We make stainless kitchen equipment and sell it from a catalogue to noodle shops and canteens. Their cooks season every bowl by hand, so we want a countertop seasoning dispenser. We expect to sell 200 a year.

1. It holds six powders, four thin liquids and two thick sauces, and doses any mix of them into one bowl.
2. Bowls are 160 to 220 mm across and up to 120 mm high; a full one weighs up to 5 kg. Now and then a stock pot takes the bowl's place: 280 mm across, 270 mm high, 10 kg.
3. A usual bowl takes 5 ml each of three powders, 15 ml each of two liquids and 40 ml of one sauce. That may take 15 s.
4. Doses of 5 ml and more repeat within 5%.
5. There is room for at least 0.5 l of each powder. Sauces carry seeds of up to 4 mm.
6. The cook picks a stored recipe and starts each bowl by hand.
7. It stands on a counter 700 mm deep, hoses and cord included, and is at most 600 mm wide and 700 mm high when closed. Two people carry it: 45 kg at most, empty.
8. Liquids arrive from the right through hoses of 4.8 mm bore, sauces from behind through hoses of 8 mm bore.
9. Supply is 220 V, 50 Hz, 350 W at most, to IEC 60335-2-64.
10. The kitchen is steamy and reaches 40 °C. Powders must stay dry.
11. Whatever dry seasoning touches comes out for daily washing without tools.
12. Opening the machine stops every seasoning drive.
13. It should cost us no more than €2,400 to make. Our trade is sheet metal. There is money for three or four small moulds, and our hand-welded frames come out within 2 mm.

The designer's answer:

**Twelve seasonings over one bowl**

The bowl sets the middle of the machine. Every outlet has to lie inside a 160 mm rim, even when the cook pushes the bowl against the back. Six hoppers side by side are far wider than that, so the powders share a funnel with an outlet of 80 x 62 mm. The wet channels, which mustn't meet powder on the way, get six nozzles beside it, 50 mm either side of the middle.

Powder decides the height. Six hoppers in one row at 90 mm pitch put the end spouts 225 mm from the middle. A funnel end at 62 degrees, steep enough for powder to slide, would then need (225 - 40) x tan 62° = 348 mm of height. Two banks of three that face each other need only 116 mm. The row would add some 230 mm to a cabinet of 609 mm and break the 700 mm limit, so the banks win.

The pumps could lie in a layer of their own above the bay. But a sauce pump laid flat takes 56 mm of motor, 34 mm of head and 7 mm of cover, and 609 + 97 = 706 mm is too high. I stand the pumps behind the bay instead, where the depth is free.

The bay is 390 mm wide. From the shelf to the nozzle tips there are 143 mm, and with the shelf lifted out 313 mm, which takes the stock pot. The shelf is 1.2 mm steel with 20 mm lips at front and rear. With 50 N in its middle, the lips see 50 x 390 / 4 x 17.5 / 5,030 = 17 MPa.

**Metering without a scale**

A scale under the bowl would correct every dose. It would also put a load cell and a sealed platform into a bay that is washed daily, and the price aim speaks against that. I meter by volume and calibrate each channel.

For powder I take a screw: 16 mm outside, 8 mm core, 10 mm pitch and a 1.5 mm flight. It moves 151 mm² x 8.5 mm = 1.28 ml a turn. At 50 rpm, 5 ml takes 4.7 s. The flight ends short of the outlet so that an idle screw doesn't dribble, and a sliding shutter closes all six spouts. Above each screw a toothed wheel, turned by the flight itself, sweeps the powder and breaks arches, so it needs no motor.

I allow 1.1 N m at the screw for damp powder and 1.5 N m at peak; both are still to be tested. A small stepper of 0.42 N m with a 5.18:1 gearbox holds 0.42 x 5.18 x 0.9 = 1.96 N m; turning, it gives less, but dosing asks only 0.24 N m of the motor, and 0.32 at peak.

The hopper must lift off this drive by hand. A flat key on a spring sits in a dog on the gearbox shaft. A hopper put back with its screw at any angle pushes the key in, and the key springs into the screw's slot within half a turn. The first dose after washing therefore needs a few priming turns, which seat the key and fill the outlet tube.

The shutter's spring gives 4.7 N shut and about 7.8 N open. With some 2 N of friction, opening asks 10 N of a solenoid that is rated at 12 N and peaks at 20 N.

For liquids and sauces, a gear pump would jam on seeds and a piston pump needs valves. I buy peristaltic pumps, in which only the tube and its two ports are wetted. They give 1.9 and 7 ml a turn, so 15 ml of liquid takes 4.7 s at 100 rpm and 40 ml of sauce 5.1 s at 67 rpm. The liquid motor holds 0.55 N m against 0.3 in dosing and 0.5 at peak. The sauce motor holds 1.2 N m against 0.6 in dosing and 1.2 at peak, which leaves nothing over. Turning, both give less: before release the sauce pumps need a stronger motor, and the liquid and powder motors' torque curves have to cover their peaks. Cold thick sauce has to be primed slowly, and that is to be tested. No fitting in the sauce line is narrower than 6 mm. Its nozzle is open, and the pump sucks the last drop back; the liquid nozzles have duckbill valves.

**Salt, water and mains in one box**

The cabinet is stainless 304, laser cut, bent and welded, because that is the maker's trade and 200 a year won't carry large moulds. Shafts, flights and nozzles, which sit in salt or sauce all day, are 316. Where a screwed-in sheet spans two welded pieces, its holes are slots, mostly 9 x 5 mm, because the frame may be 2 mm out.

The mould money goes where shape pays: the hopper, its lid and the stirring wheel, three small tools. The hopper is clear copolyester with 2 mm walls, 1 degree of draft and a front wall at 62 degrees. Bushes and spouts are turned acetal.

The pumps hang on an aluminium plate with their motors in front and the wet heads behind. A flange on the plate shields the electronics at the left rear, a welded wall keeps leaks from the mains inlet, and three 10 mm drains let them out under the base. The liquid elbows stand in a recess in the right wall and so don't stick out; the sauces come in through the rear sill. Cables rise at the left rear, and hoses stay to the right of them.

An 80 mm fan blows filtered air in, so that the head isn't fed with steam from the bowl. It stands still while powder falls.

The lid weighs about 2.4 kg with its middle some 190 mm from the hinge pins: 4.5 N m. Three torque hinges of 2 N m hold it anywhere, and two slotted stays stop it at 100 degrees.

A touchscreen computer keeps the recipes, and a push button starts each bowl. Inductive switches at the lid, the rear panel, the bay's back panel and the funnel cut the motor supply through a relay.

**Putting it together, and washing it**

The frame is welded first, then the switches for back panel and funnel, the inlet, elbows and fascia go in. The electrical tray and then the pump plate come in from the rear, the nozzles from the bay, and the hoses are laid. The deck, with shutter posts and solenoid, is lowered from above; the drives, the shutter and the hoppers follow.

For washing, each hopper has one thumb screw, is drawn 7 mm forward and lifts out. Its spout twists off, and bush, screw and wheel come out by hand. The shutter then lifts off its posts, and the funnel comes out through the bay after two thumb screws. Nozzle tips unscrew from below. Pump tubes are reached only behind the rear panel, with a driver; I accept that for lines that are flushed.

**Against the brief**

1. Channels: met, six powders, four liquids and two sauces.
2. Bowls and pot: met for size. The shelf carries 5 kg at 17 MPa, and 304 yields at 205. The 1.5 mm base dips about 4 mm under a 10 kg pot and springs back: a pot-wide strip alone would see 98 x 508 / 4 / 105 = 119 MPa.
3. Time: met by calculation. Powders take 4.7 s and the wet channels then 5.1 s, about 10 s in all with the shutter. It depends on how well the screw fills, and on thick sauce following its pump at 7.8 ml/s; the suction loss in its hose has to be worked out.
4. Repeatability of 5%: to be tested. Nothing weighs the dose, so calibration carries it.
5. Room: met, 0.66 l a hopper. The passages take 4 mm seeds, but how seeds fare under the rollers is to be tested.
6. Recipes and start by hand: met.
7. Size: met, 510 mm wide and 609 mm high. The depth is 478 mm over the hose tails and about 546 mm with the cord; the open lid takes about 556 mm. Mass is estimated at 33 to 37 kg, to be weighed.
8. Hoses: met, with tails for 4.8 and 8 mm bore.
9. Power: met. Motors 144 W, solenoid 24 W and the rest 26 W make under 250 W at the plug. The standard is to be tested. There is no emergency stop; the mains switch, at the rear, cuts everything. Whether the risk assessment allows that is open; if not, the fascia needs a stop button.
10. Heat and dry powder: to be tested. The fan brings in the kitchen's damp air, so the loose hopper lids need seals; temperatures inside at 40 °C have to be calculated.
11. Washing: met for everything on the powder's way to the bowl; stray dust on the deck is wiped off in place. The deck is screwed down, so that part is missed: it needs a lift-out cover, unless the buyer, still to be asked, accepts wiping.
12. Stopping: met. Lid, rear panel, funnel and the bay's screwed-on back panel each have a switch in the relay's circuit. Without the funnel's switch, fingers could reach the live shutter, which pulls with up to 20 N, as soon as the funnel is out. A slim hand could do so even through the open outlet, so five 3 mm bars are welded across it. They leave gaps of 11 mm at most and lie 115 mm below the shutter; ISO 13857 asks for 100 mm behind slots of 10 to 12 mm. Whether powder hangs on the bars is to be tested.
13. Cost: not costed, so not shown; the parts list has to be priced first. Dosing by volume, bought pumps, bent sheet and only three moulds serve it.

design.py (build123d, millimetres) builds the pieces and their assembly, and ends with product, the parts list, where each made piece names the folder of its shop programs. Its other words: bodies: what moves as one, the first standing still; joins: how the copies of a body hold; joints: a tree, each at 0 in the pose drawn; holds_by: the pair that keeps a setting, or hand, or load; stops: copies that meet at the end of a range; loops: pins that close a linkage; couples: gears, screws, belts and cables; springs: their two ends; cables: drawn only; order: each copy with the way it comes from, and how far; show: about six seconds of the product at work; along: threaded on before the wire is fixed; in_place: wound, tied or threaded where it sits; carries: the load of its use; yearly: how many are made in a year; spec: the ratings, loads, sizes and flows of such a product; drives: what moves each axis; tools: tool points with their payload. Part 1 of 4:

FILE: design.py
"""Countertop seasoning dispenser: six powder screws, four liquid pumps and two sauce pumps over one bowl."""

import math
from itertools import accumulate
from types import SimpleNamespace as Sizes

from build123d import *


# ---- Cabinet ----
WIDTH, DEPTH, HEIGHT = 510, 430, 609
WALL, SKIN, PANEL, PLATE = 1.5, 1.2, 1, 2  # sheet gauges, each bent with an inside radius of one gauge
EDGE_BREAK = 0.3  # metal blanks that aren't tumbled have all cut edges brushed to this radius before they are bent or welded; drawn square
OUTER = WIDTH / 2
INNER = OUTER - SKIN
BASE_LOW, BASE_TOP, HEAD_Z, SEAM_Z = 5, 55, 379, 579
FLOOR_TOP = HEAD_Z + PANEL
NOSE_Y, LEAN = -22, 16  # lower front edge of the head, and the lean of its face
COLUMN_Y, COLUMN_LEAN = 121, 10  # foot of the columns' faces, which recede downward
BAY, BAY_Y = 195, 322  # half width and back of the bay
RIM = 10  # square bar that frames the fascia
TOP_FLANGE, TOP_FLANGE_Y, REAR_FLANGE = 10, 84, 20
LID_CHAMFER, LID_RADIUS, LID_GAP = 18, 10, 1
LIP_T, LID_OPEN = 3, 100  # the lip stiffens the lid's edge; the lid stays open past centre
FASCIA_TOP, BUFFER_X, BUFFER_D = HEIGHT - 3, (-80, 80), 8  # two buffers carry the middle of the lid
SHELF_Y, SHELF_Z, SHELF_LIP = 155, 225, 20
SHELF_HOLE = (150, 211)
BAY_PLAY = 2.6  # of shelf and back panel between the welded bay sides
LEDGE_LEG, SHELF_LEDGE, DECK_LEDGE = 15, 14, 28
RECESS_X, RECESS_Y, RECESS_Z, RECESS_LEAN = 215, (95, 400), (293, 417), 7
ELBOW_Y, ELBOW_Z = (145, 205, 325, 385), 393
BACK_SCREWS = [(x, z) for x in (-183, 183) for z in (71, 361)]
BAY_SENSOR = (85, 135)  # sees a stock pot that stands on the base, with the shelf taken out
BOWL_Y = 238  # middle of the shelf
SHELF_SENSOR = (BOWL_Y, SHELF_Z + 33)  # in the right bay side; a bowl of any finish breaks its echo from the left one
FOOT_X, FOOT_Y, FOOT_HEIGHT, BRACKET = 215, (45, 405), 15, 40
WELD_NUT = Sizes(across=14, height=6.5, collar=10.5, collar_h=0.9, hole=10.6)  # DIN 929 M8, whose collar centres it in the bracket's hole
SILL_Z, SILL_FLANGE, REAR_RAIL_Z, RAIL_FLANGE, REAR_PANEL_Z = 118, 6.5, 546, 12, (114, 552)
REAR_SCREWS = [(x, z) for x in (-243, 243) for z in range(130, REAR_RAIL_Z, 134)]
HINGE_X, HINGE_Z = (-200, 0, 200), SEAM_Z + LID_GAP / 2
STAY_X, STAY_PIVOT, STAY_PIN, STAY_WIDTH, STAY_FOOT = 227, (357, 593), (260, 585), 16, 60  # pivot on the lid, pin on the wall
SHOULDER_D, SHOULDER_L = 8, 2.6  # of the stays' screws
BOND_X, BOND_Z = 160, (560, 596)  # earth studs on the rear rail and on the lid
FAN_AT, INLET_AT = (-165, 440), (-180, 86)
FLUE_AT, FLUE = (-225, 200), (42, 230)
SPLASH_X, DRAINS, DRAIN_D = (-205, -112.5), [(x, 405) for x in (-70, 67, 170)], 10  # a leak stays on the wet side and runs out under the plinth
M3_CLEAR, M4_CLEAR, M12_CLEAR, M16_CLEAR, M18_CLEAR = 3.4, 4.5, 12.5, 16.5, 18.5
M4_SLOT = (9, 5)  # for screws in two welded pieces, which may lie 2 off each other
CLINCH_HOLE = {3: 4.2, 4: 5.4, 5: 6.4}

# ---- Fascia: x across, v up its slope ----
FACE_V = 123  # screen, button and label stand on one line
BEZEL, SCREEN_BODY, SCREEN_CUT, DISPLAY = (206, 156, 6), (190, 136, 30), (192, 138), (166, 99)
DISPLAY_RISE = 5
SCREEN_SCREWS = [(x, v) for x in (-85, 85) for v in (-40, 40)]
BUTTON_X, BUTTON_HOLE = 199, 22.2
LABEL_X, LABEL = -181, (108, 142, 0.3)
RIM_X, RIM_SCREWS_V, RIM_THREAD = INNER - RIM / 2, (60, 180), 6

# ---- Powder units: own origin on the screw's axis over the outlet, own y toward the motor; all ----
POWDER_X, POWDER_Y, POWDER_PITCH, SCREW_Z = 20, 230, 90, 508  # two banks of three face each other over the funnel
POWDER_ROWS = [POWDER_PITCH * k for k in (-1, 0, 1)]
HOPPER_WALL, HOPPER_HALF, HOPPER_TOP, HOPPER_DRAFT, HOPPER_SLOPE = 2, 41, 96, 1, 62
HOPPER_ROOT = HOPPER_WALL / 2  # radius at the roots of the webs and the ear
HOPPER_FRONT, HOPPER_REAR, HOPPER_KNEE, HOPPER_SHOULDER, TROUGH_R = 26, 118, 20, 41, 11
STAND_Y, STAND_H, STAND_WIDTH, STAND_T = (36, 106), 24, 54, 1.6  # two webs that the hopper stands on
RAIL_Y, RAIL_PINS, RAIL_PIN = STAND_Y[0] + 1.5, [(x, -15) for x in (-19, 19)], (4, 8)  # pins through the front web hold it down and take the screw's torque
WITHDRAW = 7  # the hopper is drawn forward by that much, and lifted out
TUBE_FRONT, TUBE_D, TUBE_BORE = 8, 21, 17
BOSS_REAR, BUSH_D, FINE_PITCH = 124, 16, 1
EAR_Z, EAR_REAR, EAR_WIDTH, EAR_T, EAR_SCREW_Y = 63, 150, 26, 3, 140
PIN_Y, PIN_D, BAYONET_TURN = 17.5, 5, 34
SPOUT_D, SPOUT_FRONT, SPOUT_REAR, SPOUT_FLAT, SPOUT_CHAMBER, OUTLET_D = 34, -16, 25, 13.5, -8, 13
WIPER_SEAT, WIPER_GAP, WIPER_BEND = (16, 2), 1, 0.3  # a soft lip bridges the gap from the spout's flat to the shutter
FLIGHT_D, CORE_D, FLIGHT_PITCH, FLIGHT_T, FLIGHT_Y, FLIGHT_TURNS = 16, 8, 10, 1.5, 9, 10  # 1.28 ml a turn; it ends short of the outlet, so that an idle screw doesn't dribble
SCREW_TIP, SCREW_END, SCREW_SLOT, COLLAR_Y, COLLAR_D = -13, 134, (2.2, 5, 0.5), 110.5, 15  # the slot's width, depth and lead-in
SCREW_FLOAT = 0.5  # at the tip and at the collar; the thrust goes from the collar into the bush, and so stays in the hopper
SEAL_D, SEAL_T, SEAL_SUNK = 12, 3, 0.5
WHEEL_TEETH, WHEEL_T, WHEEL_HUB, WHEEL_RIM, WHEEL_ARMS, WHEEL_REACH = 24, 3, 36, (30, 34), 6, 16
WHEEL_Y = FLIGHT_Y + 6.5 * FLIGHT_PITCH
WHEEL_Z = round(WHEEL_TEETH * FLIGHT_PITCH / math.tau + (FLIGHT_D + CORE_D) / 4, 1)
WHEEL_TIP, WHEEL_TOOTH = WHEEL_Z - CORE_D / 2 - 0.6, (6.4, 4)  # a tooth's width at the rim and at its tip
AXLE_D, AXLE_L, AXLE_EYE, CLIP_WIRE, CLIP_RIB_Z = 6, 85, 3.2, 1.6, WHEEL_Z + 10
DOG_D, DOG_Y, DOG_SPIGOT, DOG_SCREW_Y, DOG_MOUTH = 18, (128, 156), 14, 149, 9
KEY_Y, KEY_L, KEY_TAIL, KEY_TRAVEL = 130, 5, (6.4, 3), 5
KEY_SPRING = Sizes(wire=0.5, outer=7.6, coils=3, free=12, fitted=9)  # 1.5 N with the key in its slot, 4.1 N with it pushed back
DISC_D, DISC_SLOTS = 34, 8
BULKHEAD_Y, BULKHEAD_HALF = 162, 132
BULKHEAD_SCREWS, LID_SENSOR = [(s * POWDER_PITCH / 2, BULKHEAD_Y + 13) for s in (-1, 1)], (120, 145)
GEAR_SCREWS = [(14 * math.cos(math.radians(a)), 14 * math.sin(math.radians(a))) for a in range(45, 360, 90)]
PULSE_SCREW, PULSE_LEAD = (27, -3), (27, 6)
LEVEL_AT, LEVEL_Y = (-21, 36), HOPPER_REAR + 1  # the sensor's face is set against the hopper, 2.4 from the powder

# ---- Deck, shutter, funnel and nozzles; all ----
DECK_TOP, DECK_HALF, DECK_Y, DECK_FLANGES, DECK_TAB = SCREW_Z - STAND_H, 243, (76, 384), (24, 18), (-198, 417)
DECK_LOW = DECK_TOP - WALL
DECK_SCREWS = [(x, POWDER_Y + y) for x in (-234, 234) for y in (-125, 125)]
DECK_GROMMET, FLOOR_GROMMET, RAIL_GROMMET = (-221, 396), (-132, 344), (-133, 90)
SHUTTER_T, SHUTTER_WIDTH, SHUTTER_Y, STROKE = 2, 66, (74, 364), 16
SHUTTER_Z = SCREW_Z - SPOUT_FLAT - WIPER_GAP - SHUTTER_T
POST_SPOTS, POST_NECK, POST_D = [(0, POWDER_Y + s * 122) for s in (-1, 1)], 8, 28
SOLENOID, SOLENOID_SCREWS, PLUNGER_D, PLUNGER_NECK, SPRING_FITTED = (64, 38, 30), (-14, -44), 11, 7, 32
SOLENOID_AT = (-90, 126, DECK_LOW - SOLENOID[2] / 2)
FORK_Y, FORK_WIDTH, SHUTTER_SENSOR = 88, 20, (-46, 96)
FUNNEL_MOUTH, FUNNEL_WIDTH, FUNNEL_SLOPE, FUNNEL_Z = 102, 62, 62, (HEAD_Z - 6, SHUTTER_Z - 2)  # half length of its mouth, which reaches past the end spouts wherever the deck lies; the outlet is 80 x 62
FUNNEL_DROP, FUNNEL_SHIFT, FUNNEL_PLAY = 25, 22, 2  # it is lowered, drawn forward and taken out through the bay
FUNNEL_WAY = (FUNNEL_WIDTH + 2 * FUNNEL_PLAY, 2 * (FUNNEL_MOUTH + FUNNEL_PLAY))
FUNNEL_SCREWS = [(-46, 150), (46, 299)]
FUNNEL_BAR, FUNNEL_BARS = 3, [13.5 * k for k in range(-2, 3)]  # across the outlet, with gaps of 11 at most
NOZZLE_X, NOZZLE_PITCH = 50, 26
LIQUID_NOZZLES = [(s * NOZZLE_X, BOWL_Y + k * NOZZLE_PITCH) for s, k in ((-1, 0), (-1, 1), (1, 1), (1, 0))]
SAUCE_NOZZLES = [(s * NOZZLE_X, BOWL_Y - NOZZLE_PITCH) for s in (-1, 1)]
NOZZLE_D, NOZZLE_FLANGE, NOZZLE_FLATS, NOZZLE_H, NOZZLE_SEAL_T = 16, (22, 2.5), 19, 10, 1
TIP_D, TIP_IN, TIP_GRIP, TIP_OUT, TIP_PASSAGE = 12, 8.3, (16, 4.5), 7.5, 7.6  # the drip edge stands 11 below the ceiling, where the head's edge hides it
VALVE_RIM, VALVE_GAP, VALVE_L, THREAD_RELIEF = (10.4, 1.5), 1.2, 14, 1.5

# ---- Pumps: own z along the shaft from the plate, own y toward the ports; all ----
PLATE_Y, PLATE_Z, PLATE_X, PLATE_LAP = 381, (121, 377), (-111, 212), 13
PLATE_SCREW_Z = (128, 367)
PLATE_SCREWS = [(x, z) for x in (-75, 59, 195) for z in PLATE_SCREW_Z]
PANEL_SWITCH_Z, PANEL_SWITCH_Y = 130, (400, 414)
LIQUID_MOTOR = Sizes(side=42.3, length=48, pitch=31, pilot=22, pilot_h=2, shaft=5, shaft_l=24, front=8, rear=9, corner=4.5, head=0)  # NEMA 17
SAUCE_MOTOR = Sizes(side=56.4, length=56, pitch=47.14, pilot=38.1, pilot_h=1.6, shaft=8, shaft_l=21, front=5, rear=14, corner=4, head=4.8)  # NEMA 23
LIQUID = Sizes(x=[59 + 80 * (k - 1.5) for k in range(4)], z=295, ports=1, motor=LIQUID_MOTOR, tube=8, bore=4.8, tail=5, track=26, pinch=2.8, roller=14, gap=14, hub=16, cheek=45,
               half=32, room=32, ears=47, port=10, hexagon=12, barb=12, screws=[(-27, -27), (27, -27), (-9, 41), (9, 41)], bend=24)  # bend: radius of its hoses' bends
SAUCE = Sizes(x=[7, 127], z=208, ports=-1, motor=SAUCE_MOTOR, tube=12, bore=8, tail=8.3, track=36, pinch=3.5, roller=20, gap=20, hub=22, cheek=63,
              half=43, room=44, ears=59, port=14, hexagon=17, barb=16, screws=[(-36, -36), (36, -36), (-12, 53), (12, 53)], bend=32)
PUMP_WALL, PUMP_FLOOR, ROTOR_LOW, CHEEK, COVER_T, HEX_H, TUBE_SHORT = 4, 6, 7, 3, 3, 5, 5.5
RING_CORD, RING_SEAT = 1.5, 1.2
for pump in (LIQUID, SAUCE):
    pump.reach = pump.track - pump.tube / 2  # radius of the tube's middle
    pump.orbit = pump.track - pump.pinch - pump.roller / 2
    pump.middle = ROTOR_LOW + CHEEK + pump.gap / 2
    pump.height = ROTOR_LOW + 2 * CHEEK + pump.gap + 1
    pump.top = pump.room + PUMP_WALL
    pump.hose_y = PLATE_Y + PLATE + pump.middle
SAUCE_SIDES = (-1, 1)  # each sauce pump draws on its inner side and delivers on its outer one
SAUCE_INLET_X, SAUCE_INLET_Z = [x + 45 * side for x, side in zip(SAUCE.x, SAUCE_SIDES)], 80
SAUCE_LOOP_Z, SAUCE_RISERS = 100, ((-100, SAUCE.hose_y), (222, 410))
HOSE_Z, HOSE_STEP = 455, 15  # level of the hoses to the middle nozzles; those to the front ones pass over them
SIDE_ELBOW = Sizes(pump=LIQUID, thread=13.16, pitch=1.337, hole=13.5, hexagon=17, reach=29, drop=31, body=18)  # G1/4
REAR_ELBOW = Sizes(pump=SAUCE, thread=16.66, pitch=1.337, hole=17, hexagon=21, reach=DEPTH - WALL - SAUCE.hose_y, drop=36, body=17.5)  # G3/8
ELBOW_THREAD_L, UNION_GAP, UNION_H = 8, 1, 10

# ---- Electrics; all ----
TRAY_X, TRAY_WIDTH, SUPPLY_Z = -173, 120, 246
TRAY_SCREWS = [(TRAY_X + x, z) for x in (-33, 33) for z in PLATE_SCREW_Z]
FILTER_AT, FILTER, FILTER_SCREWS = (-182, 90), (50, 28, 44), (-16, 16)  # a driver reaches its screws through the inlet's opening
EARTH_STUD = (-232, 86)
BOARD, BOARD_Z, STANDOFF_H = (108, 216, 1.6), 249, 10
BOARD_HOLES = [(x, y) for x in (-49, 49) for y in (-103, -7, 103)]
DRIVER_ROWS = (52, 30, 8, -22, -44, -66)
SOCKET_COLUMNS = [14 * (2.5 - k) for k in range(6)]
SOCKETS = {
    **{f"powder {k + 1}": (48, y) for k, y in enumerate(DRIVER_ROWS)},
    **{f"pump {k + 1}": (-48, y) for k, y in enumerate(DRIVER_ROWS)},
    **{f"level {k + 1}": (x, 99) for k, x in enumerate(SOCKET_COLUMNS)},
    **{f"pulse {k + 1}": (x, 86) for k, x in enumerate(SOCKET_COLUMNS)},
    **{name: (x, 73) for name, x in zip(("lid", "shutter", "button", "screen", "shelf", "bay"), SOCKET_COLUMNS)},
    "solenoid": (8, 60), "fan": (-8, 60), "panel": (-30, -101), "back": (-14, -101), "funnel": (2, -101), "supply": (34, -100),
}
SOCKET_PITCH = 2.5  # JST XH

TAN_LEAN = math.tan(math.radians(LEAN))
RIM_LENGTH = math.hypot(1, TAN_LEAN) * (SEAM_Z - HEAD_Z)
RIM_PLANE = Plane((0, NOSE_Y, HEAD_Z), (1, 0, 0), (0, -1, TAN_LEAN))
FACE_PLANE = RIM_PLANE.offset(-RIM)
X, Y, Z = Vector(1, 0, 0), Vector(0, 1, 0), Vector(0, 0, 1)
ON = (Align.CENTER, Align.CENTER, Align.MIN)
UNDER = (Align.CENTER, Align.CENTER, Align.MAX)


def rim_y(z, behind=0):
    """The head's leaning face, or a plane behind it, at that height."""
    return NOSE_Y + (z - HEAD_Z) * TAN_LEAN + behind * math.hypot(1, TAN_LEAN)


def column_y(z):
    return COLUMN_Y - (z - BASE_TOP) * math.tan(math.radians(COLUMN_LEAN))


def recess_y(z):
    return RECESS_Y[0] - (z - RECESS_Z[0]) * math.tan(math.radians(RECESS_LEAN))


def at(point, z=Z, x=None):
    """A place whose own z points that way."""
    return Plane(point, x if x is not None else Y if abs(Vector(z).X) > 0.9 else X, z).location


def upright(y):
    """A plane at that depth whose coordinates are x and z; its normal points forward."""
    return Plane.XZ.offset(-y)


def strip(points, t, r=None):
    """Section of a bent sheet. One face runs through the points; the metal lies to their left."""
    r, points = r or t, [Vector(*p) for p in points]
    ways = [(b - a).normalized() for a, b in zip(points, points[1:])]
    edges, ends = [], []
    for shift in (0, t):
        start = last = points[0] + Z.cross(ways[0]) * shift
        for corner, a, b in zip(points[1:], ways, ways[1:]):
            side, turn = math.copysign(1, a.cross(b).Z), math.acos(a.dot(b))
            radius = r + t * (side > 0)
            back = radius * math.tan(turn / 2)
            entry, leave = corner - a * back + Z.cross(a) * shift, corner + b * back + Z.cross(b) * shift
            edges += [Edge.make_line(last, entry), Edge.make_tangent_arc(entry, a, leave)]
            last = leave
        end = points[-1] + Z.cross(ways[-1]) * shift
        edges.append(Edge.make_line(last, end))
        ends.append((start, end))
    face = Face(Wire.combine(edges + [Edge.make_line(a, b) for a, b in zip(*ends)])[0])
    return face if face.normal_at().Z > 0 else -face


def flange(a, b, out, up, t, height, over=0, relief=0):
    """A square flange on the edge a to b of a flat's outer face; over lengthens its leg to close a corner, relief shortens its bend at a."""
    a, along = Vector(a), Vector(b) - Vector(a)
    way = along.normalized()
    with BuildPart() as leg:
        with BuildSketch(Plane(a + way * relief, out, out.cross(up))):
            with Locations((0, 2 * t)):
                Circle(2 * t)
                Circle(t, mode=Mode.SUBTRACT)
            Rectangle(2 * t, 2 * t, align=Align.MIN, mode=Mode.INTERSECT)
        extrude(amount=along.length - relief, dir=way)
        with BuildSketch(Plane(a - way * over, out, out.cross(up))):
            with Locations((t, 2 * t)):
                Rectangle(t, height - 2 * t, align=Align.MIN)
        extrude(amount=along.length + 2 * over, dir=way)
    return leg.part


def holes(plane, spots, d, depth=4):
    """Punches through a sheet that lies at that plane; d is a diameter or a width and height."""
    with BuildPart() as punches:
        with BuildSketch(plane):
            with Locations(*spots):
                RectangleRounded(*d, min(min(d) / 2 - 0.5, 2)) if isinstance(d, tuple) else Circle(d / 2)
        extrude(amount=depth, both=True)
    return punches.part


def slots(plane, spots, crosswise):
    """Screws' slots: along the plane's y in the spots that are named crosswise, along its x in the others."""
    return [holes(plane, [p], M4_SLOT[::-1] if p in crosswise else M4_SLOT) for p in spots]


def square(pitch):
    return [(x * pitch / 2, y * pitch / 2) for x in (-1, 1) for y in (-1, 1)]


def turned(profile, axis=Axis.Z):
    """A round piece from its half section: radius, and length along Z or Y."""
    with BuildPart() as piece:
        with BuildSketch(Plane.XZ if axis == Axis.Z else Plane.XY):
            Polygon(*profile, align=None)
        revolve(axis=axis)
    return piece.part


def barb(pump, start, way):
    """Half section of a hose tail from its root to its tip; the hose is stretched over two ridges."""
    r, length = pump.tail / 2, pump.barb
    return [(r + a, start + way * b) for a, b in ((0, 0), (0, length - 8.4), (0.4, length - 8), (0, length - 4.4), (0.4, length - 4), (-0.2, length))]


# ---- Cabinet ----
def make_base():
    with BuildPart() as base:
        with BuildSketch(Plane.YZ):
            add(strip([(DEPTH - WALL, BASE_LOW), (DEPTH - WALL, BASE_TOP), (0, BASE_TOP), (0, BASE_LOW)], WALL))
        extrude(amount=INNER, both=True)
        with Locations(*[(s * INNER, DEPTH - WALL, BASE_TOP) for s in (-1, 1)]):
            Box(4, 8, BASE_TOP, align=UNDER, mode=Mode.SUBTRACT)  # clears the walls' rear bends
        add(holes(Plane.XY.offset(BASE_TOP), DRAINS, DRAIN_D), mode=Mode.SUBTRACT)
    return base.part


def make_foot_bracket():
    half, top = BRACKET / 2, BASE_TOP - WALL - FOOT_HEIGHT
    with BuildPart() as bracket:
        with BuildSketch(Plane.XZ):
            add(strip([(-half, top), (-half, 0), (half, 0), (half, top)], WALL))
        extrude(amount=half, both=True)
        add(holes(Plane.XY, [(0, 0)], WELD_NUT.hole), mode=Mode.SUBTRACT)
    return bracket.part


def recess_outline(inset=0):
    (low, high), rear = RECESS_Z, RECESS_Y[1]
    shift = inset / math.cos(math.radians(RECESS_LEAN))
    return [(recess_y(low + inset) + shift, low + inset), (rear - inset, low + inset), (rear - inset, high - inset), (recess_y(high - inset) + shift, high - inset)]


def side_wall(side):
    bend = 2 * SKIN
    rear, top, x = DEPTH - bend, SEAM_Z - bend, side * OUTER
    under, before = REAR_RAIL_Z - 2, DEPTH - RAIL_FLANGE - 2  # the flanges end at the rear rail, whose whole end is welded to the wall
    with BuildPart() as wall:
        with BuildSketch(Plane.YZ.offset(x)) as flat:
            Polygon((0, BASE_LOW), (rear, BASE_LOW), (rear, under), (rear - 1, under), (rear - 1, REAR_RAIL_Z), (DEPTH, REAR_RAIL_Z), (DEPTH, SEAM_Z),
                    (before + 2, SEAM_Z), (before + 2, top - 1), (before, top - 1), (before, top), (TOP_FLANGE_Y, top), (TOP_FLANGE_Y, top - 1), (TOP_FLANGE_Y - 2, top - 1), (TOP_FLANGE_Y - 2, SEAM_Z),
                    (rim_y(SEAM_Z), SEAM_Z), (NOSE_Y, HEAD_Z), (column_y(HEAD_Z), HEAD_Z), (COLUMN_Y, BASE_TOP), (0, BASE_TOP), align=None)
            fillet([v for v in flat.vertices() if abs(v.X) < 0.01 and v.Y > BASE_LOW + 1], bend)
            fillet(flat.vertices().group_by(Axis.X)[-1].sort_by(Axis.Y)[-1], 2 * PLATE)
            if side > 0:
                Polygon(*recess_outline(), align=None, mode=Mode.SUBTRACT)
        extrude(amount=SKIN, dir=X * -side)
        add(flange((x, rear, BASE_LOW), (x, rear, under), Y, X * -side, SKIN, REAR_FLANGE))
        add(flange((x, TOP_FLANGE_Y, top), (x, before, top), Z, X * -side, SKIN, TOP_FLANGE))
        add(holes(upright(DEPTH), REAR_SCREWS, CLINCH_HOLE[4]), mode=Mode.SUBTRACT)
    return wall.part


def make_right_wall():
    return side_wall(1)


def make_left_wall():
    return side_wall(-1)


def bay_side():
    """Wall of the bay, with the column's face and the seat of the back panel."""
    bend, lean = 2 * PANEL, math.radians(COLUMN_LEAN)
    rear, back = BAY_Y, bend / math.cos(lean)
    low, forward = BASE_TOP + 0.5, Vector(0, -math.cos(lean), -math.sin(lean))
    with BuildPart() as side:
        with BuildSketch(Plane.YZ.offset(BAY)):
            Polygon((COLUMN_Y + back, BASE_TOP), (rear, BASE_TOP), (rear, HEAD_Z), (column_y(HEAD_Z) + back, HEAD_Z), align=None)
        extrude(amount=PANEL, dir=X)
        add(flange((BAY, column_y(low) + back, low), (BAY, column_y(HEAD_Z) + back, HEAD_Z), forward, X, PANEL, INNER - BAY))
        add(flange((BAY + PANEL, rear, BASE_TOP), (BAY + PANEL, rear, HEAD_Z), Y, -X, PANEL, 23))
        add(holes(upright(BAY_Y), BACK_SCREWS, CLINCH_HOLE[4]), mode=Mode.SUBTRACT)
    return side.part


def make_right_bay_side():
    with BuildPart() as side:
        add(bay_side())
        add(holes(Plane.YZ.offset(BAY), [SHELF_SENSOR], M12_CLEAR), mode=Mode.SUBTRACT)
    return side.part


def make_left_bay_side():
    return mirror(bay_side(), about=Plane.YZ)


def make_recess_liner():
    x = RECESS_X - SKIN
    corners = [Vector(x, *p) for p in recess_outline(SKIN)]
    with BuildPart() as liner:
        with BuildSketch(Plane.YZ.offset(x)):
            Polygon(*recess_outline(SKIN), align=None)
            with Locations(*[(y, ELBOW_Z) for y in ELBOW_Y]):
                Circle(SIDE_ELBOW.hole / 2, mode=Mode.SUBTRACT)
        extrude(amount=SKIN, dir=X)
        for a, b, relief in zip(corners, corners[1:] + corners[:1], (0, 0, 0, 6)):  # room for the punch in the sharp corner
            add(flange(a, b, (b - a).normalized().cross(X), X, SKIN, INNER - x, 0.7, relief))
    return liner.part


def make_rim_bar():
    with BuildPart() as bar:
        with BuildSketch(Plane.YZ):
            Polygon((0, 0), (RIM_LENGTH, 0), (RIM_LENGTH + RIM * TAN_LEAN, -RIM), (RIM * TAN_LEAN, -RIM), align=None)
        extrude(amount=RIM / 2, both=True)
        with Locations(*[(0, v, -RIM) for v in RIM_SCREWS_V]):
            Cylinder(1.5, RIM_THREAD, align=ON, mode=Mode.SUBTRACT)  # M3
            Cylinder(1.25, RIM_THREAD + 1, align=ON, mode=Mode.SUBTRACT)
    return bar.part


def make_head_floor():
    rear, right = PLATE_Y - 2 * PANEL, RECESS_X - SKIN - 0.3
    notch = recess_y(FLOOR_TOP) - SKIN - 0.3
    with BuildPart() as floor:
        with BuildSketch(Plane.XY.offset(HEAD_Z)):
            Polygon((-INNER, 20), (INNER, 20), (INNER, notch), (right, notch), (right, rear), (-INNER, rear), align=None)
            with Locations((0, POWDER_Y - FUNNEL_SHIFT)):
                RectangleRounded(*FUNNEL_WAY, 2, mode=Mode.SUBTRACT)
            with Locations(FLUE_AT):
                RectangleRounded(*FLUE, 8, mode=Mode.SUBTRACT)  # warm air rises through the left column
            for spots, d in ((LIQUID_NOZZLES + SAUCE_NOZZLES, M16_CLEAR), (FUNNEL_SCREWS, CLINCH_HOLE[4]), ([FLOOR_GROMMET], FLOOR_RING.hole),
                             ([(p.position.X, p.position.Y) for p in GUARD_STANDOFFS], CLINCH_HOLE[3])):
                with Locations(*spots):
                    Circle(d / 2, mode=Mode.SUBTRACT)
        extrude(amount=PANEL)
        add(flange((-INNER, rear, FLOOR_TOP), (right, rear, FLOOR_TOP), Y, -Z, PANEL, 23))
        add(holes(upright(PLATE_Y), [p for p in PLATE_SCREWS + TRAY_SCREWS if p[1] == PLATE_SCREW_Z[1]], CLINCH_HOLE[4]), mode=Mode.SUBTRACT)
    return floor.part


def make_plate_rail():
    face = upright(PLATE_Y)
    with BuildPart() as rail:
        with BuildSketch(Plane.YZ):
            add(strip([(PLATE_Y - 18, BASE_TOP), (PLATE_Y, BASE_TOP), (PLATE_Y, PLATE_SCREW_Z[0] + 8)], SKIN))
        extrude(amount=INNER, both=True)
        add(holes(face, [p for p in PLATE_SCREWS + TRAY_SCREWS if p[1] == PLATE_SCREW_Z[0]], CLINCH_HOLE[4]), mode=Mode.SUBTRACT)
        add(holes(face, [(FILTER_AT[0] + x, FILTER_AT[1]) for x in FILTER_SCREWS], M4_CLEAR), mode=Mode.SUBTRACT)
        add(holes(face, [RAIL_GROMMET], SMALL_RING.hole), mode=Mode.SUBTRACT)
        add(holes(face, [EARTH_STUD], 4), mode=Mode.SUBTRACT)
    return rail.part


def make_splash_wall():
    """Parts the hoses from the mains side, from the plate rail to the sill, and roofs the inlet over."""
    (left, right), top, rear = SPLASH_X, SILL_Z - WALL, DEPTH - WALL
    with BuildPart() as wall:
        with BuildSketch(upright(PLATE_Y)):
            add(strip([(right, BASE_TOP), (right, top), (left, top)], SKIN))
        extrude(amount=rear - PLATE_Y, dir=Y)
        with Locations((0, rear, top)):
            Box(WIDTH, 2 * WALL, 8, mode=Mode.SUBTRACT)  # clears the sill's bend
    return wall.part


def make_rear_sill():
    face, (x, z) = upright(DEPTH), INLET_AT
    with BuildPart() as sill:
        with BuildSketch(Plane.YZ):
            add(strip([(DEPTH, BASE_TOP - 8), (DEPTH, SILL_Z), (DEPTH - SILL_FLANGE, SILL_Z)], WALL))
        extrude(amount=OUTER - REAR_FLANGE, both=True)
        add(holes(face, [INLET_AT], (INLET_CUT_H, INLET_CUT_W)), mode=Mode.SUBTRACT)  # IEC 60320 C14 with switch
        add(holes(face, [(x, z + s) for s in INLET_SCREWS], CLINCH_HOLE[3], 2), mode=Mode.SUBTRACT)
        add(holes(face, [(x, SAUCE_INLET_Z) for x in SAUCE_INLET_X], REAR_ELBOW.hole), mode=Mode.SUBTRACT)
    return sill.part


def hinge_screws(side):
    return [(x + s * HINGE_PY / 2, HINGE_Z + side * HINGE_PX / 2) for x in HINGE_X for s in (-1, 1)]


def make_rear_rail():
    with BuildPart() as rail:
        with BuildSketch(Plane.YZ):
            add(strip([(DEPTH, REAR_RAIL_Z), (DEPTH, SEAM_Z), (DEPTH - RAIL_FLANGE, SEAM_Z)], PLATE))
        extrude(amount=INNER, both=True)
        add(holes(upright(DEPTH), hinge_screws(-1), CLINCH_HOLE[5]), mode=Mode.SUBTRACT)
        add(holes(upright(DEPTH), [(BOND_X, BOND_Z[0])], 4), mode=Mode.SUBTRACT)
    return rail.part


def ledge(width, length):
    """An angle whose upright leg lies on a wall at x = 0, and whose top is z = 0."""
    with BuildPart() as angle:
        with BuildSketch(Plane.XZ):
            add(strip([(0, -LEDGE_LEG), (0, 0), (-width, 0)], WALL))
        extrude(amount=length / 2, both=True)
    return angle.part


def make_shelf_ledge():
    return ledge(SHELF_LEDGE, BAY_Y - SHELF_Y - 8)


def make_deck_ledge():
    with BuildPart() as angle:
        add(ledge(DECK_LEDGE, DECK_SCREWS[1][1] - DECK_SCREWS[0][1] + 20))
        add(holes(Plane.XY, [(x - INNER, y - POWDER_Y) for x, y in DECK_SCREWS if x > 0], CLINCH_HOLE[4]), mode=Mode.SUBTRACT)
    return angle.part


def make_shelf():
    rear, low = BAY_Y - 1, SHELF_Z - SHELF_LIP
    with BuildPart() as shelf:
        with BuildSketch(Plane.YZ):
            add(strip([(rear, low), (rear, SHELF_Z), (SHELF_Y, SHELF_Z), (SHELF_Y, low)], SKIN))
        extrude(amount=BAY - BAY_PLAY / 2, both=True)
        add(holes(upright(SHELF_Y), [SHELF_HOLE], 6), mode=Mode.SUBTRACT)
    return shelf.part


def make_back_panel():
    with BuildPart() as panel:
        with BuildSketch(upright(BAY_Y)):
            with Locations((0, (BASE_TOP + HEAD_Z) / 2)):
                Rectangle(2 * BAY - BAY_PLAY, HEAD_Z - BASE_TOP - 1.2)
            with Locations(*[(s * BAY, SHELF_Z - SKIN - LEDGE_LEG / 2) for s in (-1, 1)]):
                Rectangle(2 * SHELF_LEDGE + 2, LEDGE_LEG + 2, mode=Mode.SUBTRACT)  # passes the shelf's ledges
            with Locations(BAY_SENSOR):
                Circle(M12_CLEAR / 2, mode=Mode.SUBTRACT)
        extrude(amount=PANEL, dir=Y)
        add(holes(upright(BAY_Y), BACK_SCREWS, (7.5, 5.5)), mode=Mode.SUBTRACT)  # slots that the screws' heads cover
    return panel.part


def make_rear_panel():
    low, high = REAR_PANEL_Z
    with BuildPart() as panel:
        with BuildSketch(upright(DEPTH)):
            with Locations((0, (low + high) / 2)):
                RectangleRounded(WIDTH - 8, high - low, 4)
            with Locations(FAN_AT):
                with GridLocations(FAN_P, FAN_P, 2, 2):
                    Circle(M4_CLEAR / 2, mode=Mode.SUBTRACT)
                for row in range(-32, 33, 8):
                    with Locations((0, row)):
                        SlotOverall(round(2 * math.sqrt((FAN_BORE / 2) ** 2 - row ** 2)), 5, mode=Mode.SUBTRACT)
            with Locations((TRAY_X, 230)):
                with GridLocations(50, 10, 2, 16):
                    SlotOverall(44, 4, mode=Mode.SUBTRACT)  # the air leaves here, past the drivers
        extrude(amount=PANEL, dir=Y)
        add(slots(upright(DEPTH), REAR_SCREWS, REAR_SCREWS[:4]), mode=Mode.SUBTRACT)
    return panel.part


def make_fascia():
    top, half = FASCIA_TOP, INNER - 1.5
    with BuildPart() as fascia:
        with BuildSketch(Plane.YZ):
            add(strip([(rim_y(top, RIM) + 14, top), (rim_y(top, RIM), top), (rim_y(HEAD_Z, RIM), HEAD_Z), (19.4, HEAD_Z)], SKIN))
        extrude(amount=half, both=True)
        with BuildSketch(Plane.XZ):
            Polygon((half, SEAM_Z - 1), (OUTER, SEAM_Z - 1), (OUTER, HEIGHT), (half - 19, HEIGHT), (half - 19, top - 3), align=None)
            mirror(about=Plane.YZ)
        extrude(amount=100, both=True, mode=Mode.SUBTRACT)
        add(holes(FACE_PLANE, [(0, FACE_V)], SCREEN_CUT), mode=Mode.SUBTRACT)
        add(holes(FACE_PLANE, [(BUTTON_X, FACE_V)], BUTTON_HOLE), mode=Mode.SUBTRACT)
        add(holes(FACE_PLANE, [(s * half, v) for s in (-1, 1) for v in RIM_SCREWS_V], (14, 4)), mode=Mode.SUBTRACT)  # open slots behind the rim
    return fascia.part


def make_label():
    with BuildPart() as label:
        with BuildSketch():
            RectangleRounded(*LABEL[:2], 2)
        extrude(amount=LABEL[2])
    return label.part


def make_lid_buffer():
    with BuildPart() as buffer:
        Cylinder(BUFFER_D / 2, HEIGHT - SKIN - FASCIA_TOP, align=ON)
        fillet(buffer.edges().sort_by(Axis.Z)[-1], 0.8)
    return buffer.part


def make_screen_clamp():
    """Its short leg is screwed to the screen's back; the edge of the other draws the bezel onto the fascia."""
    screw_x, back = SCREEN_SCREWS[-1][0], -SCREEN_BODY[2] - WALL
    with BuildPart() as clamp:
        with BuildSketch(Plane.XZ):
            add(strip([(screw_x - 8, back), (screw_x + 16, back), (screw_x + 16, -SKIN)], WALL))
        extrude(amount=50, both=True)
        add(holes(Plane.XY.offset(back), SCREEN_SCREWS, M4_CLEAR), mode=Mode.SUBTRACT)
    return clamp.part


LID_LINE = [(OUTER, SEAM_Z + LID_GAP + SKIN), (OUTER - LID_CHAMFER, HEIGHT), (LID_CHAMFER - OUTER, HEIGHT), (-OUTER, SEAM_Z + LID_GAP + SKIN)]


def make_lid():
    with BuildPart() as lid:
        with BuildSketch(upright(DEPTH)):
            add(strip(LID_LINE, SKIN, LID_RADIUS))
        extrude(amount=DEPTH, dir=-Y)
        split(bisect_by=RIM_PLANE.offset(-LIP_T), keep=Keep.BOTTOM)
        with Locations((0, rim_y(HEIGHT, LIP_T), HEIGHT)):
            Box(2 * (OUTER - LID_CHAMFER - LID_RADIUS), 2, 4, align=(Align.CENTER, Align.MAX, Align.CENTER), mode=Mode.SUBTRACT)  # the edge is square to the sheet
    return lid.part


def make_lid_lip():
    """Carries the rim on over the top of the fascia; its ends stand on the rim bars."""
    stretch = math.hypot(1, TAN_LEAN)
    foot, top = RIM_LENGTH + LIP_T * TAN_LEAN, (HEIGHT - HEAD_Z) * stretch
    with BuildPart() as lip:
        with BuildSketch() as outline:
            Polygon((OUTER, foot), (OUTER, foot + 2), (OUTER - LID_CHAMFER, top), (0, top), (0, top - RIM), (OUTER - LID_CHAMFER - 5, top - RIM), (INNER - RIM, foot), align=None)
            fillet([v for v in outline.vertices() if v.X > 1 and v.Y > foot + 5], LID_RADIUS + SKIN)
            mirror(about=Plane.YZ)
        extrude(amount=-LIP_T)
    return lip.part


def make_lid_end():
    low = SEAM_Z + LID_GAP + 2
    with BuildPart() as end:
        with BuildSketch(upright(DEPTH)) as outline:
            Polygon(*LID_LINE, align=None)
            fillet(outline.vertices().group_by(Axis.Y)[-1], LID_RADIUS + SKIN)
            add(strip(LID_LINE, SKIN, LID_RADIUS), mode=Mode.SUBTRACT)
            with Locations((0, low)):
                Rectangle(WIDTH, 30, align=(Align.CENTER, Align.MIN), mode=Mode.INTERSECT)
            with Locations(*hinge_screws(1)):
                Circle(CLINCH_HOLE[5] / 2, mode=Mode.SUBTRACT)
            with Locations((BOND_X, BOND_Z[1])):
                Circle(2, mode=Mode.SUBTRACT)
        extrude(amount=PLATE, dir=-Y)
    return end.part


def make_lid_lug():
    """Carries a stay's pivot, and ties the lid's top to its end."""
    (y, z), top, rear = STAY_PIVOT, HEIGHT - SKIN, DEPTH - PLATE
    with BuildPart() as lug:
        with BuildSketch(Plane.YZ) as flat:
            Polygon((y - 14, top), (y - 8, z - 9), (rear, z - 6), (rear, top), align=None)
            fillet(flat.vertices().sort_by(Axis.Y)[0], 6)
            with Locations(STAY_PIVOT):
                Circle(CLINCH_HOLE[4] / 2, mode=Mode.SUBTRACT)
        extrude(amount=PLATE / 2, both=True)
    return lug.part


def make_stay_bracket():
    """Own origin: on the wall, level with the pin."""
    ear = STAY_X + SHOULDER_L / 2 - INNER
    with BuildPart() as bracket:
        with BuildSketch(Plane.XZ):
            add(strip([(0, -30), (0, -15), (ear + WALL, -15), (ear + WALL, 9)], WALL))
        extrude(amount=STAY_FOOT / 2, both=True)
        add(holes(Plane.YZ.offset(ear), [(0, 0)], CLINCH_HOLE[4]), mode=Mode.SUBTRACT)
    return bracket.part


def stay_way(opening):
    """From a stay's pivot to its pin, with the lid open by that angle."""
    hinge = Axis((0, DEPTH + HINGE_K / 2, HINGE_Z), -X)
    return Vector(0, *STAY_PIN) - hinge.position - (Vector(0, *STAY_PIVOT) - hinge.position).rotate(Axis((0, 0, 0), hinge.direction), opening)


def make_lid_stay():
    """Own origin: its pivot. The far end of its slot stops the lid."""
    near, far = round(stay_way(0).length) - 4, stay_way(LID_OPEN).length - 0.2
    with BuildPart() as stay:
        with BuildSketch():
            with Locations(((far + 2) / 2, 0)):
                SlotCenterToCenter(far + 2, STAY_WIDTH)
            Circle(SHOULDER_D / 2 + 0.15, mode=Mode.SUBTRACT)
            with Locations(((near + far) / 2, 0)):
                SlotCenterToCenter(far - near, SHOULDER_D + 0.4, mode=Mode.SUBTRACT)
        extrude(amount=PLATE / 2, both=True)
    return stay.part


# ---- Deck, shutter, funnel and nozzles; all ----
def in_banks(spots):
    """Places in a bank of powder units, as they lie on the deck."""
    return [(s * (POWDER_X + y), POWDER_Y - s * x) for s in (-1, 1) for x, y in spots]


def make_deck():
    """Folded up at the rear, and down at the front, where it keeps the solenoid's plunger in."""
    (tab_x, tab_y), (down, up), (x, y, _) = DECK_TAB, DECK_FLANGES, SOLENOID_AT
    front, rear, plane = DECK_Y[0] + 2 * WALL, DECK_Y[1] - 2 * WALL, Plane.XY.offset(DECK_LOW)
    with BuildPart() as deck:
        with BuildSketch(plane) as flat:
            Polygon((-DECK_HALF, front), (DECK_HALF, front), (DECK_HALF, rear), (tab_x + 2, rear), (tab_x + 2, rear - 2), (tab_x, rear - 2), (tab_x, tab_y), (-DECK_HALF, tab_y), align=None)
            fillet(flat.vertices().group_by(Axis.Y)[-1], 4)
            with Locations((0, POWDER_Y)):
                RectangleRounded(*FUNNEL_WAY, 2, mode=Mode.SUBTRACT)
            with Locations((x, FORK_Y + (STROKE - SHUTTER_T) / 2)):
                RectangleRounded(FORK_WIDTH + 3, STROKE + SHUTTER_T + 3, 1, mode=Mode.SUBTRACT)
            with Locations(*[(s * DECK_HALF, STAY_PIN[0]) for s in (-1, 1)]):
                RectangleRounded(2 * (DECK_HALF - STAY_X) + 2, STAY_FOOT + 6, 4, mode=Mode.SUBTRACT)  # passes the stays' brackets
            for spots, d in (([(x, y - back) for back in SOLENOID_SCREWS], M4_CLEAR), (POST_SPOTS + in_banks(BULKHEAD_SCREWS), CLINCH_HOLE[4]), ([SHUTTER_SENSOR], M12_CLEAR), ([DECK_GROMMET], DECK_RING.hole)):
                with Locations(*spots):
                    Circle(d / 2, mode=Mode.SUBTRACT)
        extrude(amount=WALL)
        add(slots(plane, DECK_SCREWS, DECK_SCREWS[:2]), mode=Mode.SUBTRACT)
        add(flange((-DECK_HALF, front, DECK_TOP), (DECK_HALF, front, DECK_TOP), -Y, -Z, WALL, down))
        add(flange((tab_x + 2, rear, DECK_LOW), (DECK_HALF, rear, DECK_LOW), Y, Z, WALL, up))
    return deck.part


def in_rows(spots):
    """The same places at each of a bank's three units."""
    return [(row + x, y) for row in POWDER_ROWS for x, y in spots]


def make_hopper_rail():
    """A comb that guides three hoppers down and carries their pins; own origin as the middle one's."""
    with BuildPart() as rail:
        with BuildSketch(Plane.YZ):
            add(strip([(RAIL_Y, -4), (RAIL_Y, -STAND_H), (RAIL_Y + 18, -STAND_H)], WALL))
        extrude(amount=POWDER_PITCH + 28, both=True)
        with BuildSketch(upright(RAIL_Y)):
            with Locations(*in_rows([(0, 0)])):
                add(hopper_section(-0.5))
        extrude(amount=4, both=True, mode=Mode.SUBTRACT)
        add(holes(upright(RAIL_Y), in_rows(RAIL_PINS), RAIL_PIN[0] + 0.1), mode=Mode.SUBTRACT)  # the pins are welded in from behind
    return rail.part


def make_bulkhead():
    """Carries three drives; own origin as the middle one's."""
    y, under = BULKHEAD_Y, EAR_Z - PLATE
    with BuildPart() as bulkhead:
        with BuildSketch(Plane.YZ):
            add(strip([(DOG_Y[0], under), (y, under), (y, -STAND_H), (y + 24, -STAND_H)], PLATE))
        extrude(amount=BULKHEAD_HALF, both=True)
        for spots, d in (([(0, 0)], 22.2), (GEAR_SCREWS, M3_CLEAR), ([LEVEL_AT], M18_CLEAR), ([PULSE_SCREW], CLINCH_HOLE[3]), ([PULSE_LEAD], 6.2)):
            add(holes(upright(y), in_rows(spots), d), mode=Mode.SUBTRACT)
        add(holes(upright(y), in_rows([(LEVEL_AT[0] + POWDER_PITCH / 2, LEVEL_AT[1])]), (32, 28)), mode=Mode.SUBTRACT)
        add(holes(Plane.XY.offset(EAR_Z), in_rows([(0, EAR_SCREW_Y)]), CLINCH_HOLE[4]), mode=Mode.SUBTRACT)
        add(holes(Plane.XY.offset(EAR_Z), [LID_SENSOR], M12_CLEAR), mode=Mode.SUBTRACT)
        add(holes(Plane.XY.offset(-STAND_H), BULKHEAD_SCREWS, M4_CLEAR), mode=Mode.SUBTRACT)
    return bulkhead.part


def funnel_edge(z):
    """Half the funnel's length at that height."""
    return FUNNEL_MOUTH - (FUNNEL_Z[1] - z) / math.tan(math.radians(FUNNEL_SLOPE))


def make_funnel_half():
    """One long wall and one sloping end; two of them make the funnel. Own origin: on the floor, under the outlet."""
    (low, top), x, slope = FUNNEL_Z, -FUNNEL_WIDTH / 2, math.radians(FUNNEL_SLOPE)
    back = 2 * PANEL / math.sin(slope)
    with BuildPart() as half:
        with BuildSketch(Plane.YZ.offset(x)):
            Polygon((-funnel_edge(low), low), (funnel_edge(low) - back, low), (FUNNEL_MOUTH - back, top), (-FUNNEL_MOUTH, top), align=None)
        extrude(amount=PANEL, dir=X)
        add(flange((x, funnel_edge(low + 1) - back, low + 1), (x, FUNNEL_MOUTH - back, top), Vector(0, math.sin(slope), -math.cos(slope)), X, PANEL, FUNNEL_WIDTH - PANEL - 0.1))
    return half.part


def make_funnel_plate():
    """Welded round the outlet; it lies under the head's floor and closes the way by which the funnel comes out."""
    with BuildPart() as plate:
        with BuildSketch(Plane.XY.offset(HEAD_Z)) as flat:
            with Locations((0, POWDER_Y - FUNNEL_SHIFT)):
                Rectangle(FUNNEL_WAY[0] + 10, FUNNEL_WAY[1] + 10)
            with Locations(*FUNNEL_SCREWS):
                Rectangle(24, 20)
            fillet(flat.vertices(), 2)
            with Locations(*FUNNEL_SCREWS):
                Circle(M4_CLEAR / 2, mode=Mode.SUBTRACT)
            with Locations((0, POWDER_Y)):
                Rectangle(FUNNEL_WIDTH, 2 * funnel_edge(HEAD_Z), mode=Mode.SUBTRACT)
        extrude(amount=-PANEL)
    return plate.part


def make_funnel_bar():
    """Welded between the funnel's long walls; keeps fingers off the shutter."""
    with BuildPart() as bar:
        Cylinder(FUNNEL_BAR / 2, FUNNEL_WIDTH - 2 * PANEL)
    return bar.part


def make_shutter():
    """Drawn shut. It lies loose on its posts, and its fork drops over the neck of the solenoid's plunger."""
    (front, rear), (x, _, z), top = SHUTTER_Y, SOLENOID_AT, SHUTTER_Z + SHUTTER_T
    half, arm, tip, notch, low = SHUTTER_WIDTH / 2, FORK_Y - 2 * SHUTTER_T, x - FORK_WIDTH / 2, PLUNGER_NECK / 2 + 0.2, z - 8
    with BuildPart() as shutter:
        with BuildSketch(Plane.XY.offset(SHUTTER_Z)) as flat:
            Polygon((tip, front), (half, front), (half, rear), (-half, rear), (-half, arm), (tip, arm), align=None)
            fillet([v for v in flat.vertices() if v.X > tip + 1], 4)
            with Locations(*[(a, b - STROKE) for a, b in in_banks(in_rows([(0, 0)]))]):
                Circle(OUTLET_D / 2 + 0.5, mode=Mode.SUBTRACT)
            with Locations(*[(a, b - STROKE / 2) for a, b in POST_SPOTS]):
                SlotOverall(STROKE + POST_NECK + 0.1, POST_NECK + 0.4, rotation=90, mode=Mode.SUBTRACT)  # the slots' ends are the stops
        extrude(amount=SHUTTER_T)
        add(flange((tip, arm, top), (tip + FORK_WIDTH, arm, top), Y, -Z, SHUTTER_T, top - low))
        with BuildSketch(upright(FORK_Y)):
            with Locations((x, z)):
                Circle(notch)
                Polygon((-notch, 0), (-notch, -5), (-notch - 2, low - z), (notch + 2, low - z), (notch, -5), (notch, 0), align=None)
        extrude(amount=SHUTTER_T, mode=Mode.SUBTRACT)
    return shutter.part


POST_H = SHUTTER_Z - DECK_TOP + SHUTTER_T + 2
POST_PROFILE = [(M4_CLEAR / 2, 0), (POST_D / 2, 0), (POST_D / 2, SHUTTER_Z - DECK_TOP), (POST_NECK / 2, SHUTTER_Z - DECK_TOP), (POST_NECK / 2, POST_H - 0.4), (POST_NECK / 2 - 0.4, POST_H), (M4_CLEAR / 2, POST_H)]


def make_guide_post():
    return turned(POST_PROFILE)


def passage(pump):
    """Bore of the fittings for that pump's hoses."""
    return round(pump.bore - 1.8, 1)


def relief_r(d):
    """Radius of the relief behind a fine thread."""
    return d / 2 - 0.7


NOZZLE_SEAT = TIP_IN + VALVE_GAP - NOZZLE_FLANGE[1]  # the tip squeezes the valve's rim against this face


def nozzle_profile(pump):
    """The outside, from the hose tail down to the flange."""
    r, (d, t) = NOZZLE_D / 2, NOZZLE_FLANGE
    return [*barb(pump, NOZZLE_H, 1)[::-1], (r - 0.8, NOZZLE_H), (r, NOZZLE_H - 0.8), (r, 0), (d / 2, 0), (d / 2, -t)]


def nozzle(pump):
    """Goes through the head's floor from the bay, under a lock nut M16 x 1. Own origin: on its flange."""
    profile, (d, t) = nozzle_profile(pump), NOZZLE_FLANGE
    with BuildPart() as piece:
        add(turned([(0, profile[0][1]), *profile, (0, -t)]))
        add(ring(2 * relief_r(NOZZLE_D), d, 0, THREAD_RELIEF), mode=Mode.SUBTRACT)
        Hole(passage(pump) / 2)
        with Locations((0, 0, -t)):
            Cylinder((TIP_D - FINE_PITCH) / 2, NOZZLE_SEAT + t, align=ON, mode=Mode.SUBTRACT)
            Cylinder(TIP_D / 2, NOZZLE_SEAT + t - 1.5 * FINE_PITCH, align=ON, mode=Mode.SUBTRACT)  # M12 x 1
        with Locations(*[(s * (NOZZLE_FLATS + d) / 2, 0, 0) for s in (-1, 1)]):
            Box(d, d, 2 * t, mode=Mode.SUBTRACT)
    return piece.part


def make_liquid_nozzle():
    return nozzle(LIQUID)


def make_sauce_nozzle():
    return nozzle(SAUCE)


TIP_NOSE = [(relief_r(TIP_D), TIP_IN), (relief_r(TIP_D), TIP_IN - 1.3), (TIP_D / 2, TIP_IN - 2), (TIP_D / 2, 0), (TIP_GRIP[0] / 2, 0)]
TIP_MOUTH = [(TIP_PASSAGE / 2 + 0.5, -TIP_OUT), (TIP_PASSAGE / 2 + 1.5, -TIP_GRIP[1]), (TIP_GRIP[0] / 2, -TIP_GRIP[1])]


def make_nozzle_tip():
    """Unscrews by its knurl from the bay, and brings the valve with it. Own origin: on its shoulder."""
    with BuildPart() as tip:
        add(turned([(0, TIP_IN), *TIP_NOSE, *TIP_MOUTH[::-1], (0, -TIP_OUT)]))
        add(ring(2 * relief_r(TIP_D), TIP_GRIP[0], 0, THREAD_RELIEF), mode=Mode.SUBTRACT)
        Hole(TIP_PASSAGE / 2)
    return tip.part


# ---- Powder unit; all ----
DRAFT, RAKE = math.tan(math.radians(HOPPER_DRAFT)), math.tan(math.radians(90 - HOPPER_SLOPE))

def hopper_section(inset):
    """The hopper across the screw: a round trough, steep flanks and drafted sides."""
    knee = Vector(HOPPER_HALF - (HOPPER_TOP - HOPPER_SHOULDER) * DRAFT, HOPPER_SHOULDER)
    angle = math.atan2(knee.Y, knee.X) - math.acos(TROUGH_R / knee.length)  # where the flank meets the trough
    r = TROUGH_R - inset
    touch = (r * math.cos(angle), r * math.sin(angle))
    x = knee.X - inset
    z = (r - x * math.cos(angle)) / math.sin(angle)
    top = (x + (HOPPER_TOP + 10 - z) * DRAFT, HOPPER_TOP + 10)
    with BuildSketch() as section:
        with BuildLine():
            ThreePointArc((-touch[0], touch[1]), (0, -r), touch)
            Polyline(touch, (x, z), top, (-top[0], top[1]), (-x, z), (-touch[0], touch[1]))
        make_face()
        fillet([v for v in section.vertices() if abs(v.Y - z) < 0.01], 12 - inset)
    return section.sketch


def hopper_body(inset):
    """The hopper's outside, or with inset the room in it; it ends above the rim."""
    top, knee = HOPPER_TOP + 10, HOPPER_KNEE + inset * math.tan(math.atan(RAKE) / 2)
    front, rear = HOPPER_FRONT + inset, HOPPER_REAR - inset
    with BuildPart() as body:
        with BuildSketch(Plane.YZ) as side:
            Polygon((front + (knee + 20) * DRAFT, -20), (rear - 20 * DRAFT, -20), (rear + top * DRAFT, top), (front - (top - knee) * RAKE, top), (front, knee), align=None)
            fillet([v for v in side.vertices() if abs(v.Y - knee) < 0.01], 4 + inset)
        extrude(amount=HOPPER_HALF + 5, both=True)
        with BuildSketch(Plane.XZ):
            add(hopper_section(inset))
        extrude(amount=200, both=True, mode=Mode.INTERSECT)
        ends = [f for f in body.faces() if abs(f.normal_at().Y) > 0.3]
        fillet([e for f in ends for e in f.edges() if e.center().Z < top - 0.01 and (abs(e.center().X) > 1 or e.center().Z < 0)], 5 - inset)
    return body.part


def hopper_bores():
    """The metering tube's bore, and the cored hole that is drilled and tapped for the bush."""
    mouth, cored = TUBE_BORE / 2 + 0.25, (BUSH_D - FINE_PITCH) / 2 - 0.2
    return [turned([(0, TUBE_FRONT), (mouth, TUBE_FRONT), (TUBE_BORE / 2, HOPPER_FRONT + 8), (0, HOPPER_FRONT + 8)], Axis.Y),
            turned([(0, HOPPER_REAR - 8), (cored - 0.2, HOPPER_REAR - 8), (cored, BOSS_REAR), (0, BOSS_REAR)], Axis.Y)]


def hopper_shell():
    """As it leaves the mould."""
    with BuildPart() as hopper:
        with BuildSketch(Plane.XY.offset(-STAND_H)):
            with Locations(*[(0, y) for y in STAND_Y]):
                SlotOverall(STAND_WIDTH, STAND_T)
        extrude(amount=STAND_H + HOPPER_SHOULDER - 10, taper=-0.55)
        add(hopper_body(0))
        fillet(hopper.edges(Select.NEW), HOPPER_ROOT)
        split(bisect_by=Plane.XY.offset(HOPPER_TOP), keep=Keep.BOTTOM)
        add(turned([(0, TUBE_FRONT), (TUBE_D / 2 - 0.4, TUBE_FRONT), (TUBE_D / 2, TUBE_FRONT + 0.8), (TUBE_D / 2, BOSS_REAR), (0, BOSS_REAR)], Axis.Y))
        with Locations((0, PIN_Y, 0)):
            Cone(PIN_D / 2 - 0.1, PIN_D / 2 + 0.1, SPOUT_FLAT - 0.8, align=UNDER)  # bayonet pin
        with BuildSketch(Plane.XY.offset(EAR_Z)):
            Polygon((-EAR_WIDTH / 2 - 4, HOPPER_REAR), (EAR_WIDTH / 2 + 4, HOPPER_REAR), (EAR_WIDTH / 2 - 2, EAR_REAR), (2 - EAR_WIDTH / 2, EAR_REAR), align=None)
        extrude(amount=EAR_T)
        fillet(hopper.edges(Select.NEW).filter_by(Axis.X), HOPPER_ROOT)
        with BuildSketch(Plane.XY.offset(CLIP_RIB_Z)):
            with Locations(*[(-HOPPER_HALF, WHEEL_Y + s * (CLIP_WIRE + 0.3)) for s in (-1, 1)]):
                Rectangle(3.2, 1.1)  # the leg of the axle's clip stands between them, so that the axle doesn't turn in the walls
        extrude(amount=HOPPER_TOP - CLIP_RIB_Z, taper=-0.55)
        add(hopper_body(HOPPER_WALL), mode=Mode.SUBTRACT)
        add(hopper_bores(), mode=Mode.SUBTRACT)
    return hopper.part


AXLE_HOLE, STAND_HOLE = AXLE_D + 0.1, RAIL_PIN[0] + 0.3


def make_hopper():
    """It holds 0.66 l."""
    with BuildPart() as hopper:
        add(hopper_shell())
        with Locations((0, EAR_SCREW_Y, EAR_Z + EAR_T)):
            Hole(M4_CLEAR / 2, EAR_T + 1)
        with Locations(at((0, BOSS_REAR, 0), Y)):
            Hole(BUSH_D / 2, BOSS_REAR - BUSH_FRONT)  # M16 x 1
        add(holes(upright(STAND_Y[0]), RAIL_PINS, STAND_HOLE), mode=Mode.SUBTRACT)
        add(holes(Plane.YZ, [(WHEEL_Y, WHEEL_Z)], AXLE_HOLE, HOPPER_HALF), mode=Mode.SUBTRACT)
    return hopper.part


HOPPER_MOUTH = (HOPPER_FRONT - (HOPPER_TOP - HOPPER_KNEE) * RAKE, HOPPER_REAR + HOPPER_TOP * DRAFT)
CAP_T, CAP_SKIRT, CAP_GRIP = 1.8, 5, 6


def make_hopper_lid():
    """Own origin: on the rim, over the outlet. Its rear end stands out as a grip."""
    front, rear = HOPPER_MOUTH
    length, middle = rear - front - 2 * HOPPER_WALL - 4, (front + rear + 3) / 2
    with BuildPart() as lid:
        with BuildSketch():
            with Locations((0, (front + rear + CAP_GRIP) / 2)):
                RectangleRounded(2 * HOPPER_HALF, rear - front + CAP_GRIP, 5)
        extrude(amount=CAP_T, taper=2)
        with BuildSketch():
            with Locations((0, middle)):
                RectangleRounded(2 * (HOPPER_HALF - HOPPER_WALL) - 0.8, length, 5)
        extrude(amount=-CAP_SKIRT, taper=3)
        with BuildSketch(Plane.XY.offset(-CAP_SKIRT)):
            with Locations((0, middle)):
                RectangleRounded(2 * (HOPPER_HALF - HOPPER_WALL) - 3.4, length - 2.6, 3.7)
        extrude(amount=CAP_SKIRT, taper=1, mode=Mode.SUBTRACT)
        fillet([e for e in lid.edges() if abs(e.center().Z) < 0.01 and abs(e.center().X) < HOPPER_HALF - HOPPER_WALL - 1 and abs(e.center().Y - middle) < length / 2 - 1], 0.6)
    return lid.part


def make_stirring_wheel():
    """The flight turns it by its teeth; its pins sweep the powder above the trough, and break any arch."""
    (inside, outside), (root, tip), bore, hub = WHEEL_RIM, WHEEL_TOOTH, AXLE_D / 2 + 0.12, AXLE_D / 2 + 2
    with BuildPart() as wheel:
        with BuildSketch():
            Circle(outside)
            Circle(inside, mode=Mode.SUBTRACT)
            with PolarLocations(0, WHEEL_TEETH):
                Polygon((outside - 1, -root / 2), (WHEEL_TIP, -tip / 2), (WHEEL_TIP, tip / 2), (outside - 1, root / 2), align=None)
            with PolarLocations(0, WHEEL_ARMS):
                Rectangle(inside + 1, WHEEL_T, align=(Align.MIN, Align.CENTER))
            Circle(hub + 2)
        extrude(amount=WHEEL_T / 2)
        Cone(hub + 0.4, hub, WHEEL_HUB, align=ON)
        with PolarLocations((inside + outside) / 2, WHEEL_ARMS):
            Cone(1.6, 1.3, WHEEL_REACH, align=ON)
        Cone(bore, bore + WHEEL_HUB * math.tan(math.radians(0.6)), WHEEL_HUB, align=ON, mode=Mode.SUBTRACT)  # drafted from the middle, for the two core pins
        mirror(about=Plane.XY)
    return wheel.part


SCREW_PROFILE = [(CORE_D / 2 - 0.5, SCREW_TIP), (CORE_D / 2, SCREW_TIP + 0.5), (CORE_D / 2, SCREW_END - 0.8), (CORE_D / 2 - 0.8, SCREW_END)]


def make_powder_screw():
    """The shaft, of bright bar, with a slot for the drive key; flight and collar are welded on."""
    width, depth, lead_in = SCREW_SLOT
    with BuildPart() as screw:
        add(turned([(0, SCREW_TIP), *SCREW_PROFILE, (0, SCREW_END)], Axis.Y))
        with Locations((0, SCREW_END, 0)):
            Box(2 * CORE_D, 2 * depth, width, mode=Mode.SUBTRACT)
        with BuildSketch(Plane.YZ):
            with Locations((SCREW_END, 0)):
                RegularPolygon(width / 2 + lead_in, 4)
        extrude(amount=CORE_D, both=True, mode=Mode.SUBTRACT)
    return screw.part


def make_screw_flight():
    """Strip wound on edge, left-handed: the screw's drag then tightens the bush."""
    width = (FLIGHT_D - CORE_D) / 2
    with BuildPart() as flight:
        with BuildLine():
            Helix(FLIGHT_PITCH, FLIGHT_TURNS * FLIGHT_PITCH, (FLIGHT_D - width) / 2, lefthand=True)
        with BuildSketch(Plane.XZ):
            with Locations((CORE_D / 2, 0)):
                Rectangle(width, FLIGHT_T, align=(Align.MIN, Align.CENTER))
        sweep(is_frenet=True)
    return flight.part


def make_screw_collar():
    with BuildPart() as collar:
        with BuildSketch():
            Circle(COLLAR_D / 2)
            Circle(CORE_D / 2 + 0.02, mode=Mode.SUBTRACT)
        extrude(amount=PLATE)
    return collar.part


BUSH_FRONT, BUSH_BORE, BUSH_FLANGE = COLLAR_Y + PLATE + SCREW_FLOAT, CORE_D + 0.1, (20, 2.5)
